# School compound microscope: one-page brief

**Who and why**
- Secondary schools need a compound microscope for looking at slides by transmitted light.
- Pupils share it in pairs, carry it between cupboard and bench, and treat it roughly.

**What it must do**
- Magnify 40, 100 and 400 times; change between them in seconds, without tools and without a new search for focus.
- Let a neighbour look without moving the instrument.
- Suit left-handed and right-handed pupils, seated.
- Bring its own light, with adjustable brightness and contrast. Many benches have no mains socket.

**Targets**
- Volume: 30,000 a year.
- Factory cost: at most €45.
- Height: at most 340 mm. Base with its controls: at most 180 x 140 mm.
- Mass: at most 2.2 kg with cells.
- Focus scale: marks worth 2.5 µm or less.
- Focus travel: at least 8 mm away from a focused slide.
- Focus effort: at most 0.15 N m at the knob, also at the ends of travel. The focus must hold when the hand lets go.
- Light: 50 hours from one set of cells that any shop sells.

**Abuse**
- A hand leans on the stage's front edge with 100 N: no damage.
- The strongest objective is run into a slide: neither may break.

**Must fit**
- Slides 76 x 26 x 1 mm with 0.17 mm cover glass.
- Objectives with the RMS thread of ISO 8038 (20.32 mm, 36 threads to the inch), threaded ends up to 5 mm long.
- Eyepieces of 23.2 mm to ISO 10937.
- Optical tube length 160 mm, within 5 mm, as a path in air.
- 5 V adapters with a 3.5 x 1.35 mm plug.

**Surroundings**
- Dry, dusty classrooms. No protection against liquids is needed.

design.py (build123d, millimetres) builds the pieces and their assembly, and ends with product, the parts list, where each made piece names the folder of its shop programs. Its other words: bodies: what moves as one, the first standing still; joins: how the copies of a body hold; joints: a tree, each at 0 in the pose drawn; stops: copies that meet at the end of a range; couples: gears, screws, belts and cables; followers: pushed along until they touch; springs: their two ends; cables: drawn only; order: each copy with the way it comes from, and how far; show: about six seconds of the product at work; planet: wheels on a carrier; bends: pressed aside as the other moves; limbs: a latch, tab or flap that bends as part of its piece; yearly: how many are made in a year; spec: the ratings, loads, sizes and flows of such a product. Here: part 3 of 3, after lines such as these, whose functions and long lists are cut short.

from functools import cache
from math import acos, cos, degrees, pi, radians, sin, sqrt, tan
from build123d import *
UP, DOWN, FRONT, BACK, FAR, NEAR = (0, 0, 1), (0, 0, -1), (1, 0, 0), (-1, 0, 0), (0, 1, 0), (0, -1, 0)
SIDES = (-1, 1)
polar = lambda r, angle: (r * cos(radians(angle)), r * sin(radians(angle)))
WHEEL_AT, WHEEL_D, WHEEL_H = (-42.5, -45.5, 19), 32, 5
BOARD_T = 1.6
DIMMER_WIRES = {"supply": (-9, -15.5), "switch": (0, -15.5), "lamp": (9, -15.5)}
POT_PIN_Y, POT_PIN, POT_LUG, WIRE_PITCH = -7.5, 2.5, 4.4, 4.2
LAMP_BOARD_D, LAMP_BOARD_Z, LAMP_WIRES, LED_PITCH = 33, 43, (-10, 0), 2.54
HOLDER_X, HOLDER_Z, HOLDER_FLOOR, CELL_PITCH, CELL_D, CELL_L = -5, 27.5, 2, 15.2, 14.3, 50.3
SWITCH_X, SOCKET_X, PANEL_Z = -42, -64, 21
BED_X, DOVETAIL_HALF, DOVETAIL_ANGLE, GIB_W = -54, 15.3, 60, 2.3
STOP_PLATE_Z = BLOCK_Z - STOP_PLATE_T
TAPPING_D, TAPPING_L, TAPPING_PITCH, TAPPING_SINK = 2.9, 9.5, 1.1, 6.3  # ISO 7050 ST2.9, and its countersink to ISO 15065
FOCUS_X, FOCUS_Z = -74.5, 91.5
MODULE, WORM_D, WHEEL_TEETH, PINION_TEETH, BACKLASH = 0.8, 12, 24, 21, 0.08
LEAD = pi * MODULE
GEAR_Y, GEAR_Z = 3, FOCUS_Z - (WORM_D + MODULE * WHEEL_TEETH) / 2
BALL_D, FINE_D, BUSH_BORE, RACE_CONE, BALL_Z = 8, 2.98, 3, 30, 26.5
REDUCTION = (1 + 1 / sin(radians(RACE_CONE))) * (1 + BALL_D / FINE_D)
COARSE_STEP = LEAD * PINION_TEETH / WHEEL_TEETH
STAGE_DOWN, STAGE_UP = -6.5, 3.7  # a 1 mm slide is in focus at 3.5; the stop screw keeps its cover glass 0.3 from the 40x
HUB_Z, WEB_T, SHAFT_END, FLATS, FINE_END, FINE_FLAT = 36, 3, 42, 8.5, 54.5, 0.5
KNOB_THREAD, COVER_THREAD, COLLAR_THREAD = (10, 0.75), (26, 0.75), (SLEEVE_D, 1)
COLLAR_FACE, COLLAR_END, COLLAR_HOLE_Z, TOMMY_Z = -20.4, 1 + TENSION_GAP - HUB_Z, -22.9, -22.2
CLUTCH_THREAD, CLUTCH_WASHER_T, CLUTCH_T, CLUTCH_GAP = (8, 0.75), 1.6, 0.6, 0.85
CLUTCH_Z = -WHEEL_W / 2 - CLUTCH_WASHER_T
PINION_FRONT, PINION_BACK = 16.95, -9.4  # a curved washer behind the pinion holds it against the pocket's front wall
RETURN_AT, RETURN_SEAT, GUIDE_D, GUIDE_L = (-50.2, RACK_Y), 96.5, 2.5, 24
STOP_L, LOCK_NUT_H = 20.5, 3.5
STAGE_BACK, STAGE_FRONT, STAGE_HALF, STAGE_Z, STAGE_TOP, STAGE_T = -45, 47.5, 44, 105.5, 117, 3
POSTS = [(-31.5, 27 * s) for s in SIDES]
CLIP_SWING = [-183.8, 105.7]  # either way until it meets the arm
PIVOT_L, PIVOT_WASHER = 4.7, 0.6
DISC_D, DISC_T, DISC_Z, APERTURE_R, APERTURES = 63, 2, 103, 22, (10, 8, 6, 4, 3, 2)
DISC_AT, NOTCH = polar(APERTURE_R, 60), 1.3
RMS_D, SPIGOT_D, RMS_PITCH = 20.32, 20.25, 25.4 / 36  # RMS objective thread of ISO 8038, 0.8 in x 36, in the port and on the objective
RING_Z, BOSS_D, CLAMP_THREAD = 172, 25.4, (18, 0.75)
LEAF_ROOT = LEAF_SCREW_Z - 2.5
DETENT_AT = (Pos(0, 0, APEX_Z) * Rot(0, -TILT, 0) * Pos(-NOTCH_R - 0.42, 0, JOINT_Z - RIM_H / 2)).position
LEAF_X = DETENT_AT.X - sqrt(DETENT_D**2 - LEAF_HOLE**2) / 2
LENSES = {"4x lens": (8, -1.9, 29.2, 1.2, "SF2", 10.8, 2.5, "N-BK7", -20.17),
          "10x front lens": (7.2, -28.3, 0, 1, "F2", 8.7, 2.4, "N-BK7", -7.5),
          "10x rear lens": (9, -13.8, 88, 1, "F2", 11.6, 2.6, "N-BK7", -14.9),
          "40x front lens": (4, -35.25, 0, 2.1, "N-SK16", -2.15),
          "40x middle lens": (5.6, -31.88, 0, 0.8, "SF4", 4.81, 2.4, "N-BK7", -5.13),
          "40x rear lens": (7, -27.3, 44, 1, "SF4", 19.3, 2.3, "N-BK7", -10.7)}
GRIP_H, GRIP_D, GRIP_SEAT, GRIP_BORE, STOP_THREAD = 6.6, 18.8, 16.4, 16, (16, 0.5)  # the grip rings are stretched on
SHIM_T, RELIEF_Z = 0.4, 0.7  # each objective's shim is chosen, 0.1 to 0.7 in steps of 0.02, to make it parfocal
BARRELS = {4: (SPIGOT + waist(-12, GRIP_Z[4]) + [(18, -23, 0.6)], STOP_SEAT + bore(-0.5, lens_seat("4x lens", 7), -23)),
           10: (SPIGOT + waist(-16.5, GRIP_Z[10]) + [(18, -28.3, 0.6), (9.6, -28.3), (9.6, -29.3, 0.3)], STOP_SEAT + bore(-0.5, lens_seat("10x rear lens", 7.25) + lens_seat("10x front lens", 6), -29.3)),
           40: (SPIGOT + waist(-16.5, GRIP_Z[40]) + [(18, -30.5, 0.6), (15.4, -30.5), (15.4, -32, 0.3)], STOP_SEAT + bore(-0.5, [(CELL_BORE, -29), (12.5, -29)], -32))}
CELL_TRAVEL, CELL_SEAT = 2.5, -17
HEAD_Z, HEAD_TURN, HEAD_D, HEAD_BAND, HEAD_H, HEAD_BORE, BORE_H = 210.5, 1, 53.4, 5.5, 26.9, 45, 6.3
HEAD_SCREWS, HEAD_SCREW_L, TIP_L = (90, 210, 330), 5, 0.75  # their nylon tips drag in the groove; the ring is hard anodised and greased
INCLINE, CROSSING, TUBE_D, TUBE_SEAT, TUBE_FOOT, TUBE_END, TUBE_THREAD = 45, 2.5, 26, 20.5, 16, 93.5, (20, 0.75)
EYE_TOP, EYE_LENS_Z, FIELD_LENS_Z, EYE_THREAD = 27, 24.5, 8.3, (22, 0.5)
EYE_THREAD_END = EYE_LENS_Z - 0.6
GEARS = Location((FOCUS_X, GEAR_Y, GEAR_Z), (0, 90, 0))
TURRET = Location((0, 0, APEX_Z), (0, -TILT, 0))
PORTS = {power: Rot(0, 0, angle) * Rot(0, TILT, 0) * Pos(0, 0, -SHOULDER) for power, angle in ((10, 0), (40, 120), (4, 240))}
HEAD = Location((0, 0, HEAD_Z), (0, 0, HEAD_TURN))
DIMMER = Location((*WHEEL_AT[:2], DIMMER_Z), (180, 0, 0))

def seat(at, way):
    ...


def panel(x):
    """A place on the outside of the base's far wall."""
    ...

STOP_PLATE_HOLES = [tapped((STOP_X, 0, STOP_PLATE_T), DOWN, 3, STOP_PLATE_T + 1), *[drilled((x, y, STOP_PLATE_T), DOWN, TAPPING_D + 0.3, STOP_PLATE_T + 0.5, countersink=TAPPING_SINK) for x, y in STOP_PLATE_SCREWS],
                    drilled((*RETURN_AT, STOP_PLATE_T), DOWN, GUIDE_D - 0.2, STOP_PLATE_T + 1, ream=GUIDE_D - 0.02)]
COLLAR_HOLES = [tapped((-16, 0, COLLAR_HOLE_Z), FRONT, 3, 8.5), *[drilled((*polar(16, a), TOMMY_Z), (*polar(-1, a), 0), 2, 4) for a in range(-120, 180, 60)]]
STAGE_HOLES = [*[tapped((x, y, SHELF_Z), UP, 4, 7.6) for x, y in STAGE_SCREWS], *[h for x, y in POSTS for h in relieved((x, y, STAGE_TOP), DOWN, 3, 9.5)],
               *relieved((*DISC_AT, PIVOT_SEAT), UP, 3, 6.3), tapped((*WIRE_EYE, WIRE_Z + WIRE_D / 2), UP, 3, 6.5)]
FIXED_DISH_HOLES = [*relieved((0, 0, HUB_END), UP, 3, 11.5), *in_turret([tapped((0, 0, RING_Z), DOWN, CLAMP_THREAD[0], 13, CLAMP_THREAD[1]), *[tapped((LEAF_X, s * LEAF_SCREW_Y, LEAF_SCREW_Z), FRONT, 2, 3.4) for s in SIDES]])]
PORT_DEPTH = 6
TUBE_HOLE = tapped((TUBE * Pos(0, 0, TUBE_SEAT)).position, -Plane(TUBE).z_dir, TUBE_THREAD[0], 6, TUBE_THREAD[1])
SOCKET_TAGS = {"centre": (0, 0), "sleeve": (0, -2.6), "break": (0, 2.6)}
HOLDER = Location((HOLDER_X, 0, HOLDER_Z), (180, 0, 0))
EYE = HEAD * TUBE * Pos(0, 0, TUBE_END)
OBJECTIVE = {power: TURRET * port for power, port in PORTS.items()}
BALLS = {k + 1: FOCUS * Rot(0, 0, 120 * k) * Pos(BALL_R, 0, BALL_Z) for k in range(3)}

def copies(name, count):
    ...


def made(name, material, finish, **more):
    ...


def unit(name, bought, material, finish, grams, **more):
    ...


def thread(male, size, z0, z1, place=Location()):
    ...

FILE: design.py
def taps(holes):
    return [thread(False, (h["tap"], h["pitch"]), 0, h["tap_depth"], seat(h["at"], h["along"])) for h in holes if "tap" in h]


def put(names, way=None, travel=30, **more):
    return {"put": [names] if isinstance(names, str) else names, **({"from": list(way), "travel": travel} if way else {}), **more}


def group(name, *steps):
    return {"group": name, "steps": list(steps)}


def axis_of(place):
    return list(Plane(place).z_dir)

def wire(colour, *points):
    return dict(d=1.2, finish=f"{colour} plastic", through=[["frame", list(at), list(way)] for at, way in points])


def joint(name, kind, on, at, axis, travel=None, **more):
    return dict(name=name, type=kind, on=on, moves=name, at=list(at), axis=list(axis), **({"range": travel} if travel else {}), **more)


M3, RMS, SPIGOT_THREAD = (3, 0.5), (RMS_D, RMS_PITCH), (SPIGOT_D, RMS_PITCH)
CAST, BRASS, STEEL, WROUGHT = "aluminium A380", "brass C360", "free-cutting steel 11SMnPb30", "aluminium 6061-T6"
WHITE, BLUE, BLACK, ANODISED, HARD = "#f0f0ec paint", "#3f5478 plastic", "black plastic", "black anodised", "black anodised, hard"
SWITCH, SOCKET = "snap-in rocker switch 15 x 10.5, 1-pole, 3 A", "DC socket 3.5 x 1.35 with break contact, M8, 12 V 1 A"
POT, TRAY = "PCB potentiometer 9 mm, 10k linear, no bush, split shaft with 18 splines, 15 from the board", "battery holder 3 x AA, 58 x 48 x 16, solder tags, 4.5 V"
SCREWS = {"Trim screw": "TAPPING 2.9x9.5", "Lamp screw": "TAPPING 2.9x16", "Foot screw": "ISO7045 M3x10", "Lid screw": "ISO7045 M2.5x5", "Detent screw": "ISO7045 M3x6",
          "Holder screw": "ISO10642 M3x8", "Dimmer screw": "ISO7045 M2.5x5", "Cover screw": "ISO7045 M2.5x6", "Seat screw": "ISO7045 M2.5x8", "Leaf screw": "ISO7045 M2x3",
          "Arm screw": "ISO4762 M4x10", "Rack screw": "ISO10642 M2.5x12", "Ring screw": "ISO10642 M2.5x16",
          "Bracket screw": "ISO10642 M3x10", "Sleeve screw": "ISO4026 M4x6", "Gib screw": "ISO4026 M2.5x8", "Gib nut": "ISO4032 M2.5", "Axle": "ISO2338 5x35", "Guide pin": "ISO2338 2.5x24",
          "Clutch washer": "ISO7089 M8", "Clutch nut": "ISO4035 M8x0.75", "Knob screw": "ISO4026 M2.5x8", "Fine washer": "NYLON M3", "Drive ball": "BALL 8", "Detent ball": "BALL 3", "Cell": "CELL AA", "LED": "LED 5"}

FOCUS_AT, TURRET_AXIS, TUBE_AXIS, PANEL_AXIS = (FOCUS_X, 0, FOCUS_Z), axis_of(TURRET), axis_of(EYE), axis_of(panel(0))
COARSE_RANGE = [360 * z / COARSE_STEP for z in (STAGE_DOWN, STAGE_UP)]
THREAD_LOCK = {"Pinion-1": ["Clutch nut-1"], "Worm shaft-1": copies("Knob nut", 2), "Head-1": copies("Head screw", 3), "Stage-1": ["Pivot screw-1", *copies("Clip post", 2)],
               "Fixed dish-1": ["Pivot screw-2", "Clamping sleeve-1"], "Arm-1": ["Sleeve screw-1"]}
tag = lambda name: ((panel(SOCKET_X) * Pos(*SOCKET_TAGS[name], -16.5)).position, NEAR)
tab = lambda x: ((panel(SWITCH_X) * Pos(x, 0, -16)).position, NEAR)
dimmer_pad = lambda name, side: ((DIMMER * Pos(*DIMMER_WIRES[name], BOARD_T) * Pos(side * WIRE_PITCH / 2, 0)).position, DOWN)
lamp_pad = lambda side: ((LAMP_WIRES[0], side * WIRE_PITCH / 2, LAMP_BOARD_Z), UP)
by_holder = lambda x, y, way: ((HOLDER * Pos(x, y, 9)).position, way)
pole = lambda side: by_holder(-29 * side, side * CELL_PITCH, (-side, 0, 0))  # three cells in series end at opposite corners
into = lambda end: (end[0], -Vector(end[1]))

product = {
    "name": "Monocular student microscope",
    "yearly": 30000,
    "pieces": {
        **made("Base", CAST, WHITE), **made("Trim", "ABS", BLUE), **made("Bottom plate", "steel DC01", "black paint"), **made("Battery lid", "ABS", BLACK),
        **made("Dimmer board", "FR4", "green"), **made("Lamp board", "FR4", "green"), **made("Thumbwheel", "ABS", BLACK), **made("Lamp housing", "ABS", BLACK),
        **made("Arm", CAST, WHITE), **made("Back cover", "ABS", "#f0f0ec plastic"),
        **made("Sleeve", BRASS, "brass", threads=[thread(True, COVER_THREAD, 31, 25), thread(True, COLLAR_THREAD, -31, -21)]),
        **made("Worm shaft", STEEL, "blackened steel", threads=[thread(True, KNOB_THREAD, s * SHAFT_END, s * (HUB_Z + 1.5)) for s in SIDES]),
        **made("Fine shaft", "bearing steel 100Cr6", "bright steel"), **made("Race", "bearing steel 100Cr6", "bright steel"),
        **made("Race cover", BRASS, "brass", threads=[thread(False, COVER_THREAD, 26.5, 31)]),
        **made("Tension collar", WROUGHT, ANODISED, threads=[thread(False, COLLAR_THREAD, COLLAR_FACE, COLLAR_END), *taps(COLLAR_HOLES)]),
        **made("Coarse knob", "ABS", BLACK), **made("Fine knob", "ABS", BLUE), **made("Pinion", BRASS, "brass", threads=[thread(True, CLUTCH_THREAD, PINION_BACK, CLUTCH_Z + 0.6)]), **made("Worm wheel", "acetal (POM)", "white plastic"),
        **made("Rack", BRASS, "brass"), **made("Slide", "aluminium 6063-T6", HARD), **made("Gib", BRASS, "brass"), **made("Return spring", "stainless steel 304", "stainless steel"),
        **made("Stop plate", "steel DC01", WHITE, threads=taps(STOP_PLATE_HOLES)),
        **made("Stop screw", "brass C260", "nickel", threads=[thread(True, M3, -STOP_L, -0.5)]), **made("Lock nut", BRASS, "nickel", threads=[thread(False, M3, 0, LOCK_NUT_H)]),
        **made("Stage bracket", WROUGHT, WHITE), **made("Stage", CAST, "black paint", threads=taps(STAGE_HOLES)), **made("Aperture disc", "steel DC01", "black zinc"),
        **made("Pivot screw", "cold-heading steel C10C", "nickel", threads=[thread(True, M3, -PIVOT_L - 5.5, -PIVOT_L - 0.5)]),
        **made("Disc detent", "stainless spring steel 301", "stainless steel", flexible=True), **made("Stage clip", "stainless spring steel 301", "stainless steel", flexible=True),
        **made("Clip spring", "stainless steel 304", "stainless steel"), **made("Clip post", "cold-heading steel C10C", "black zinc", threads=[thread(True, M3, -6, -0.5)]),
        **made("Brass ring", BRASS, "brass"), **made("Clamping sleeve", BRASS, "brass", threads=[thread(True, CLAMP_THREAD, 166, 173)]),
        **made("Fixed dish", "zinc", "black paint", threads=taps(FIXED_DISH_HOLES)),
        **made("Rotating dish", "brass CW617N", "chrome", threads=[thread(False, RMS, 0, PORT_DEPTH, port) for port in PORTS.values()]),
        **made("Detent leaf", "stainless spring steel 301", "stainless steel", flexible=True),
        **{f"{power}x barrel": dict(folder=f"barrel_{power}x", material=BRASS, finish="chrome", threads=[thread(True, SPIGOT_THREAD, 3.5, RELIEF_Z), thread(False, STOP_THREAD, 3.5, 0.6)]) for power in BARRELS},
        **made("Grip ring", "rubber", "black rubber"), **made("Stop ring", WROUGHT, ANODISED, threads=[thread(True, STOP_THREAD, 3.3, 0.8)]),
        **made("Lens cell", BRASS, "chrome"), **made("Cell spring", "stainless steel 304", "stainless steel"),
        **made("Swivel ring", WROUGHT, HARD), **made("Head", CAST, WHITE, threads=taps([TUBE_HOLE])), **made("Prism seat", "ABS", BLACK),
        **made("Eyetube", WROUGHT, ANODISED, threads=[thread(True, TUBE_THREAD, TUBE_FOOT, TUBE_SEAT - 1.2)]),
        **made("Eyepiece body", WROUGHT, ANODISED, threads=[thread(False, EYE_THREAD, EYE_TOP, EYE_THREAD_END)]), **made("Lens spacer", WROUGHT, ANODISED),
        **made("Eye ring", WROUGHT, ANODISED, threads=[thread(True, EYE_THREAD, EYE_TOP, EYE_LENS_Z)]),
        **{name: {"bought": size} for name, size in SCREWS.items()}, "Stage screw": {"bought": "ISO4762 M4x10", "finish": "zinc steel"},
        **{name: dict(bought=f"{'achromatic doublet' if len(layers) > 4 else 'singlet lens'} {d} mm, {' and '.join(layers[2::3])}, ground to the radii {layers[::3]}, coated",
                      material="glass", finish="clear glass", grams=round(0.002 * d * d * sum(layers[1::3]), 2)) for name, (d, _, *layers) in LENSES.items()},
        **unit("Collector lens", "singlet lens 16 mm, plano-convex, f 20 mm, glass, flat face ground matt", "glass", "clear glass", 1.8),
        **unit("Condenser lens", "aspheric condenser lens 12 mm, f 10.5 mm, NA 0.54, glass", "glass", "clear glass", 1.2),
        **unit("Field lens", "singlet lens 20 mm, plano-convex, f 40 mm, glass", "glass", "clear glass", 2.3),
        **unit("Eye lens", "achromatic doublet 20 mm, f 50 mm, coated 400-700 nm", "glass", "clear glass", 5.2),
        **unit("Prism", "45 degree deviation prism, 13 mm, glass, back face silvered", "glass", "clear glass", 5),
        **unit("Glass slide", "microscope slide 76 x 26 x 1", "glass", "clear glass", 5, prop=True),
        **unit("Foot", "rubber foot 13 x 7 with moulded-in steel washer, screw hole M3, 3 kg", "rubber", "black rubber", 0.8),
        **unit("Shaft bush", "sintered bronze bush 3 x 6 x 4", "sintered bronze SINT-A50, oil-soaked", "bronze", 0.56),
        **unit("Wave washer", "wave spring washer 15 x 22 x 0.25, for 15 mm shaft, 35 N at 0.9", "spring steel", "bright steel", 0.39, flexible=True),
        **unit("Tension washer", "wave spring washer 15 x 22 x 0.2, 1.6 high, 17 N at 0.95", "spring steel", "bright steel", 0.31, flexible=True),
        **unit("Pivot washer", "curved spring washer 5.3 x 10 x 0.15, 1.2 high, 8 N at 0.6", "spring steel", "bright steel", 0.07, flexible=True),
        **unit("Disc washer", "curved spring washer 5.3 x 10 x 0.12, 1.2 high, 4 N at 0.6", "spring steel", "bright steel", 0.05, flexible=True),
        **unit("Parfocal shim", "shim ring 20.4 x 21.8 x 0.4, brass, from a parfocal set for RMS objectives", "brass", "brass", 0.16),
        **unit("Clutch spring", "disc spring DIN 2093 B, 16 x 8.2 x 0.6, 410 N", "spring steel 51CrV4", "phosphated, dark grey", 0.7, flexible=True),
        **unit("Plate screw", "countersunk tapping screw ISO 7050 ST2.9 x 9.5, cross recess", "steel, case-hardened", "blackened steel", 0.4,
               threads=[thread(True, (TAPPING_D, -TAPPING_PITCH), (TAPPING_D - TAPPING_SINK) / 2, -TAPPING_L)]),
        **unit("Head screw", "set screw with nylon tip M3 x 5, socket 1.5", "steel, 45H", "black steel", 0.16, threads=[thread(True, M3, TIP_L, HEAD_SCREW_L)]),
        **unit("Collar screw", "set screw with nylon tip M3 x 6, socket 1.5", "steel, 45H", "black steel", 0.2, threads=[thread(True, M3, TIP_L, 6)]),
        **unit("Thrust washer", "ptfe washer 14.2 x 22 x 1", "PTFE", "white plastic", 0.48),
        **unit("Knob nut", "slotted round panel nut M10x0.75, 14 wide, 2.5 thick, brass", "brass", "nickel", 1.69, threads=[thread(False, KNOB_THREAD, 0, 2.5)]),
        **unit("Battery holder", TRAY, "PP", BLACK, 9.5),
        **unit("Switch housing", SWITCH, "pa66", BLACK, 1.4), **unit("Switch rocker", SWITCH, "pa66", BLACK, 0.5),
        **unit("Power socket", SOCKET, "pa6, glass-filled", BLACK, 1, threads=[thread(True, (8, 0.75), -12, 0)]),
        **unit("Socket nut", SOCKET, "brass, nickel-plated", "nickel", 0.62, threads=[thread(False, (8, 0.75), 0, 2)]),
        **unit("Potentiometer", POT, "zinc steel", "zinc steel", 2.5), **unit("Potentiometer shaft", POT, "PBT", BLACK, 0.4),
    },
    # Stop screw, tension collar and gib screws are set once and locked, and the outer race floats on its washers; here they stand with the frame
    "bodies": {
        "frame": ["Base-1"],
        "fine": ["Fine shaft-1", *copies("Fine knob", 2), *copies("Knob screw", 2), *copies("Fine washer", 2)],
        "coarse": ["Worm shaft-1", *copies("Shaft bush", 2), *copies("Coarse knob", 2), *copies("Knob nut", 2)],
        **{f"ball {k}": [f"Drive ball-{k}"] for k in BALLS},
        "gears": ["Pinion-1", "Worm wheel-1", "Clutch washer-1", "Clutch spring-1", "Clutch nut-1"],  # the wheel slips on the pinion at a stop; here they turn as one
        "stage": ["Slide-1", "Rack-1", "Stage bracket-1", "Stage-1", "Condenser lens-1", "Pivot screw-1", "Disc washer-1", "Disc detent-1", "Detent screw-1", "Glass slide-1",
                  *[c for name in ("Rack screw", "Bracket screw", "Stage screw", "Clip spring", "Clip post") for c in copies(name, 2)]],
        "disc": ["Aperture disc-1"],
        **{f"clip {k}": [f"Stage clip-{k}"] for k in (1, 2)},
        "turret": ["Rotating dish-1", *[f"{power}x barrel-1" for power in BARRELS], *copies("Grip ring", 3), *copies("Stop ring", 3), *copies("Parfocal shim", 3), "Cell spring-1", *[f"{name}-1" for name in LENSES if "40x" not in name]],
        "cell": ["Lens cell-1", *[f"{name}-1" for name in LENSES if "40x" in name]],
        "head": ["Head-1", "Prism seat-1", "Prism-1", "Eyetube-1", *copies("Head screw", 3), *copies("Seat screw", 2)],
        "eyepiece": ["Eyepiece body-1", "Field lens-1", "Lens spacer-1", "Eye lens-1", "Eye ring-1"],
        "dimmer": ["Potentiometer shaft-1", "Thumbwheel-1"],
        "rocker": ["Switch rocker-1"],
    },
    "joins": [
        ["Switch housing-1", "Base-1", "snap"], ["Potentiometer-1", "Dimmer board-1", "solder"], ["LED-1", "Lamp board-1", "solder"], ["Detent ball-1", "Detent leaf-1", "solder"],
        ["Thumbwheel-1", "Potentiometer shaft-1", "press"], ["Axle-1", "Arm-1", "press"], ["Guide pin-1", "Stop plate-1", "press"], ["Glass slide-1", "Stage-1", "rests"],  # the clips press on the slide
        *[[c, "Worm shaft-1", "press"] for c in copies("Shaft bush", 2)],
        *[[c, piece, "glue"] for piece, locked in THREAD_LOCK.items() for c in locked],
        ["Collector lens-1", "Lamp housing-1", "glue"], ["Condenser lens-1", "Stage-1", "glue"], ["Prism-1", "Prism seat-1", "glue"],
        *[[f"{name}-1", "Lens cell-1" if "40x" in name else name.split()[0] + " barrel-1", "glue"] for name in LENSES],
    ],
    "joints": [
        # At the stage's stops the knobs can be turned on, while the clutch slips; their ranges end there
        joint("fine", "hinge", "frame", FOCUS_AT, NEAR, [REDUCTION * a for a in COARSE_RANGE]),
        joint("coarse", "hinge", "frame", FOCUS_AT, NEAR, COARSE_RANGE, holds_by=["Tension washer-1", "Thrust washer-2"]),
        *[joint(f"ball {k}", "hinge", "coarse", place.position, NEAR) for k, place in BALLS.items()],
        joint("gears", "hinge", "frame", GEARS.position, BACK),
        joint("stage", "slide", "frame", (BED_X, 0, GEAR_Z), UP, [STAGE_DOWN, STAGE_UP]),
        joint("disc", "hinge", "stage", (*DISC_AT, DISC_Z), UP, holds_by=["Disc detent-1", "Aperture disc-1"]),
        # A finger on its tail also tips each clip against its spring; only the swing on the post is a joint here
        *[joint(f"clip {k + 1}", "hinge", "stage", (x, y, STAGE_TOP), (UP, DOWN)[k], CLIP_SWING, holds_by=[f"Clip spring-{k + 1}", f"Stage clip-{k + 1}"]) for k, (x, y) in enumerate(POSTS)],
        joint("turret", "hinge", "frame", TURRET.position, TURRET_AXIS, holds_by=["Pivot washer-2", "Rotating dish-1"]),
        joint("cell", "slide", "turret", OBJECTIVE[40].position, axis_of(OBJECTIVE[40]), [0, CELL_TRAVEL]),
        joint("head", "hinge", "frame", HEAD.position, UP, holds_by=["Head screw-1", "Swivel ring-1"]),
        joint("eyepiece", "slide", "head", EYE.position, TUBE_AXIS, [0, 25], loose=True),
        joint("dimmer", "hinge", "frame", WHEEL_AT, UP, [-150, 150], holds_by=["Potentiometer shaft-1", "Potentiometer-1"]),
        joint("rocker", "hinge", "frame", (panel(SWITCH_X) * Pos(0, 0, 0.75)).position, Plane(panel(SWITCH_X)).y_dir, [0, 22], holds_by=["Switch rocker-1", "Switch housing-1"]),
    ],
    "stops": [{"joint": "stage", "at": STAGE_DOWN, "between": ["Slide-1", "Base-1"]}, {"joint": "stage", "at": STAGE_UP, "between": ["Slide-1", "Stop screw-1"]},
              {"joint": "cell", "at": 0, "between": ["Lens cell-1", "40x barrel-1"]}, {"joint": "cell", "at": CELL_TRAVEL, "between": ["Lens cell-1", "Stop ring-3"]}],
    "couples": [{"follows": "coarse", "drive": "fine", "ratio": 1 / REDUCTION, "between": ["Drive ball-1", "Fine shaft-1"], "friction": True, "planet": True},
                *[{"follows": f"ball {k}", "drive": "fine", "ratio": (1 / REDUCTION - 1) * FINE_D / BALL_D, "between": [f"Drive ball-{k}", "Fine shaft-1"], "friction": True, "planet": True} for k in BALLS],
                {"follows": "gears", "drive": "coarse", "ratio": 1 / WHEEL_TEETH, "between": ["Worm wheel-1", "Worm shaft-1"]},
                {"follows": "stage", "drive": "gears", "ratio": LEAD * PINION_TEETH / 360, "between": ["Rack-1", "Pinion-1"]}],
    "bends": [["Disc detent-1", "Aperture disc-1"]],
    "limbs": [{"name": "detent", "of": "Detent leaf-1", "box": [[-5, DETENT_AT.Z - 3, -1], [5, LEAF_ROOT, 1]], "at": [LEAF_X, 0, LEAF_ROOT], "axis": list(FAR), "range": [0, 6], "with": ["Detent ball-1"]}],
    "followers": [{"joint": "detent", "between": ["Detent ball-1", "Rotating dish-1"], "toward": -1}],
    "springs": [{"copy": "Cell spring-1", "from": ["cell", list((OBJECTIVE[40] * Pos(0, 0, CELL_SEAT)).position)], "to": ["turret", list((OBJECTIVE[40] * Pos(0, 0, -0.5)).position)]},
                {"copy": "Return spring-1", "from": ["stage", [*RETURN_AT, RETURN_SEAT]], "to": ["frame", [*RETURN_AT, STOP_PLATE_Z]]}],
    # Cells to the fuse on the dimmer board, then socket, switch, lamp, dimmer and back; a plug in the socket lifts the cells' minus off the sleeve
    "cables": [wire("red", pole(1), into(dimmer_pad("supply", 1))), wire("red", dimmer_pad("switch", -1), into(tag("centre"))),
               wire("red", tag("centre"), into(tab(5))), wire("red", tab(0), into(dimmer_pad("switch", 1))),
               wire("black", pole(-1), by_holder(35, -22, FAR), by_holder(29, -28, BACK), by_holder(-29, -28, BACK), into(tag("break"))), wire("black", tag("sleeve"), into(dimmer_pad("supply", -1))),
               wire("red", dimmer_pad("lamp", -1), ((-33, -14, 31), FAR), ((-20, -2, 34), FRONT), lamp_pad(-1)),
               wire("black", dimmer_pad("lamp", 1), ((-30, -14, 31), FAR), ((-20, 2, 32), FRONT), lamp_pad(1))],
    "order": [
        put("Base-1"), put("Trim-1", UP, 40), put(copies("Trim screw", 4), DOWN, 40),
        group("focus", put("Worm shaft-1"), put("Shaft bush-1", FAR), put("Shaft bush-2", NEAR), put("Fine shaft-1", FAR, 110),
              *[put(f"Drive ball-{k}", Plane(place).x_dir, 15) for k, place in BALLS.items()]),
        group("gears", put("Pinion-1"), *[put(c, BACK, 20) for c in ("Worm wheel-1", "Clutch washer-1", "Clutch spring-1", "Clutch nut-1")]),
        group("plate", put("Stop plate-1"), put("Guide pin-1", DOWN, 10)),
        group("leaf", put("Detent leaf-1"), put("Detent ball-1", FRONT, 10)),
        group("turret", put("Fixed dish-1"), put("Rotating dish-1", -Vector(TURRET_AXIS)), put("Pivot washer-2", -Vector(TURRET_AXIS)), put("Pivot screw-2", -Vector(TURRET_AXIS)),
              put("@leaf", BACK, 15), put(copies("Leaf screw", 2), BACK, 15)),
        group("4x", put("4x barrel-1"), put("4x lens-1", axis_of(OBJECTIVE[4])), put("Stop ring-1", axis_of(OBJECTIVE[4])), put("Grip ring-1", -Vector(axis_of(OBJECTIVE[4])))),
        group("10x", put("10x barrel-1"), put("10x front lens-1", UP, 40), put("10x rear lens-1", UP), put("Stop ring-2", UP), put("Grip ring-2", DOWN)),
        group("cell", put("Lens cell-1"), put("40x front lens-1", -Vector(axis_of(OBJECTIVE[40])), 5), *[put(f"40x {name} lens-1", axis_of(OBJECTIVE[40]), 35) for name in ("middle", "rear")]),
        group("40x", put("40x barrel-1"), *[put(name, axis_of(OBJECTIVE[40]), 45) for name in ("@cell", "Cell spring-1")],
              put("Stop ring-3", axis_of(OBJECTIVE[40])), put("Grip ring-3", -Vector(axis_of(OBJECTIVE[40])))),

        group("arm", put("Arm-1"), put("Sleeve-1", FAR, 70), put("Sleeve screw-1", BACK), put("Race-1", FAR), put("@focus", FAR, 100),
              *[put(c, FAR, 35) for c in ("Race-2", "Wave washer-3", "Wave washer-2", "Wave washer-1", "Race cover-1", "Thrust washer-1", "Coarse knob-1", "Knob nut-1")],
              put("Tension collar-1", NEAR, 35), put("Collar screw-1", BACK, 10), *[put(c, NEAR, 35) for c in ("Tension washer-1", "Thrust washer-2", "Coarse knob-2", "Knob nut-2")],
              put("Fine washer-1", FAR), put("Fine washer-2", NEAR), put("Fine knob-1", FAR), put("Fine knob-2", NEAR), put(copies("Knob screw", 2), DOWN, 12),
              put("@gears", DOWN, 45), put("Pivot washer-1", DOWN, 45), put("Axle-1", FRONT, 45), put("Rack-1", FRONT), put("Slide-1", DOWN, 65), put(copies("Rack screw", 2), FRONT), put("Gib-1", DOWN, 65),
              put(copies("Gib screw", 2), FAR, 15), put(copies("Gib nut", 2), FAR, 10), put("Return spring-1", UP, 35), put("@plate", UP, 25), put(copies("Plate screw", 2), UP, 15), put("Lock nut-1", UP, 10), put("Stop screw-1", UP, 25),
              put("Stage bracket-1", FRONT), put(copies("Bracket screw", 2), FRONT), put("Back cover-1", BACK, 60), put(copies("Cover screw", 2), BACK)),
        put("@arm", UP, 20), put(copies("Arm screw", 4), DOWN, 50),
        group("housing", put("Lamp housing-1"), put("Collector lens-1", DOWN)), put("@housing", UP, 20),
        group("lamp", put("Lamp board-1"), put("LED-1", UP, 10)), put("@lamp", DOWN, 50), put(copies("Lamp screw", 2), DOWN, 60),
        group("dimmer", put("Dimmer board-1"), put(["Potentiometer-1", "Potentiometer shaft-1"], DOWN, 20), put("Thumbwheel-1", DOWN, 10)),
        put("@dimmer", path=[[0, 8, 0], [0, 0, -35]]), put(copies("Dimmer screw", 2), DOWN),
        put(["Switch housing-1", "Switch rocker-1"], PANEL_AXIS), put("Power socket-1", PANEL_AXIS), put("Socket nut-1", path=[list(Vector(PANEL_AXIS) * -18), [0, 0, -25]]),
        put("Battery holder-1", DOWN), put(copies("Holder screw", 2), DOWN), put("Bottom plate-1", DOWN), put(copies("Foot", 4), DOWN), put(copies("Foot screw", 4), DOWN),
        put(copies("Cell", 3), DOWN), put("Battery lid-1", path=[[3.5, 0, 0], [0, 0, -15]]), put("Lid screw-1", DOWN),
        put("Brass ring-1", DOWN, 10), put("@turret", DOWN, 15), put("Clamping sleeve-1", UP, 45),
        *[put(name, -Vector(axis_of(place)), 8) for k, (power, place) in enumerate(OBJECTIVE.items()) for name in (f"Parfocal shim-{k + 1}", f"@{power}x")],
        group("stage", put("Stage-1"), put("Condenser lens-1", DOWN), put("Aperture disc-1", DOWN), put("Disc washer-1", DOWN), put("Pivot screw-1", DOWN), put("Disc detent-1", DOWN),
              put("Detent screw-1", DOWN), put(copies("Clip spring", 2), UP), put(copies("Stage clip", 2), UP), put(copies("Clip post", 2), UP)),
        put("@stage", NEAR, 100), put(copies("Stage screw", 2), DOWN, 15), put("Glass slide-1", NEAR, 90),
        put("Swivel ring-1", UP), put(copies("Ring screw", 3), UP),
        group("prism", put("Prism seat-1"), put("Prism-1", UP)),
        group("head", put("Head-1"), put("@prism", DOWN), put(copies("Seat screw", 2), DOWN), put("Eyetube-1", TUBE_AXIS)),
        put("@head", UP), *[put(f"Head screw-{k + 1}", (*polar(1, a + HEAD_TURN), 0), 10) for k, a in enumerate(HEAD_SCREWS)],
        group("eyepiece", put("Eyepiece body-1"), *[put(f"{name}-1", TUBE_AXIS, 35) for name in ("Field lens", "Lens spacer", "Eye lens", "Eye ring")]), put("@eyepiece", TUBE_AXIS),
    ],
    "show": [{"move": {"rocker": 22}, "seconds": 0.3}, {"light": True, "seconds": 0.3}, {"move": {"dimmer": 120}, "seconds": 0.6}, {"move": {"fine": -9000}, "seconds": 1.3},
             {"move": {"turret": -120, "disc": 60}, "seconds": 1}, {"move": {"fine": 6400}, "seconds": 1.7}, {"move": {"head": 90}, "seconds": 1}],
    # A hand that leans on the stage with 100 N slips the clutch, and the slide then stands on the base; the clutch holds the 0.3 N m
    "spec": {"size": [157, None, 305], "grams": 1800, "volts": 4.5, "loads": [{"on": "Stage-1", "newtons": 100, "way": DOWN, "at": [STAGE_FRONT - 3, 0, STAGE_TOP]}, {"joint": "gears", "newton_metres": 0.3}],
             "work": [{"drive": "fine", "by": "finger", "out": "stage", "travel": STAGE_UP - STAGE_DOWN, "newtons": 3}]},
}
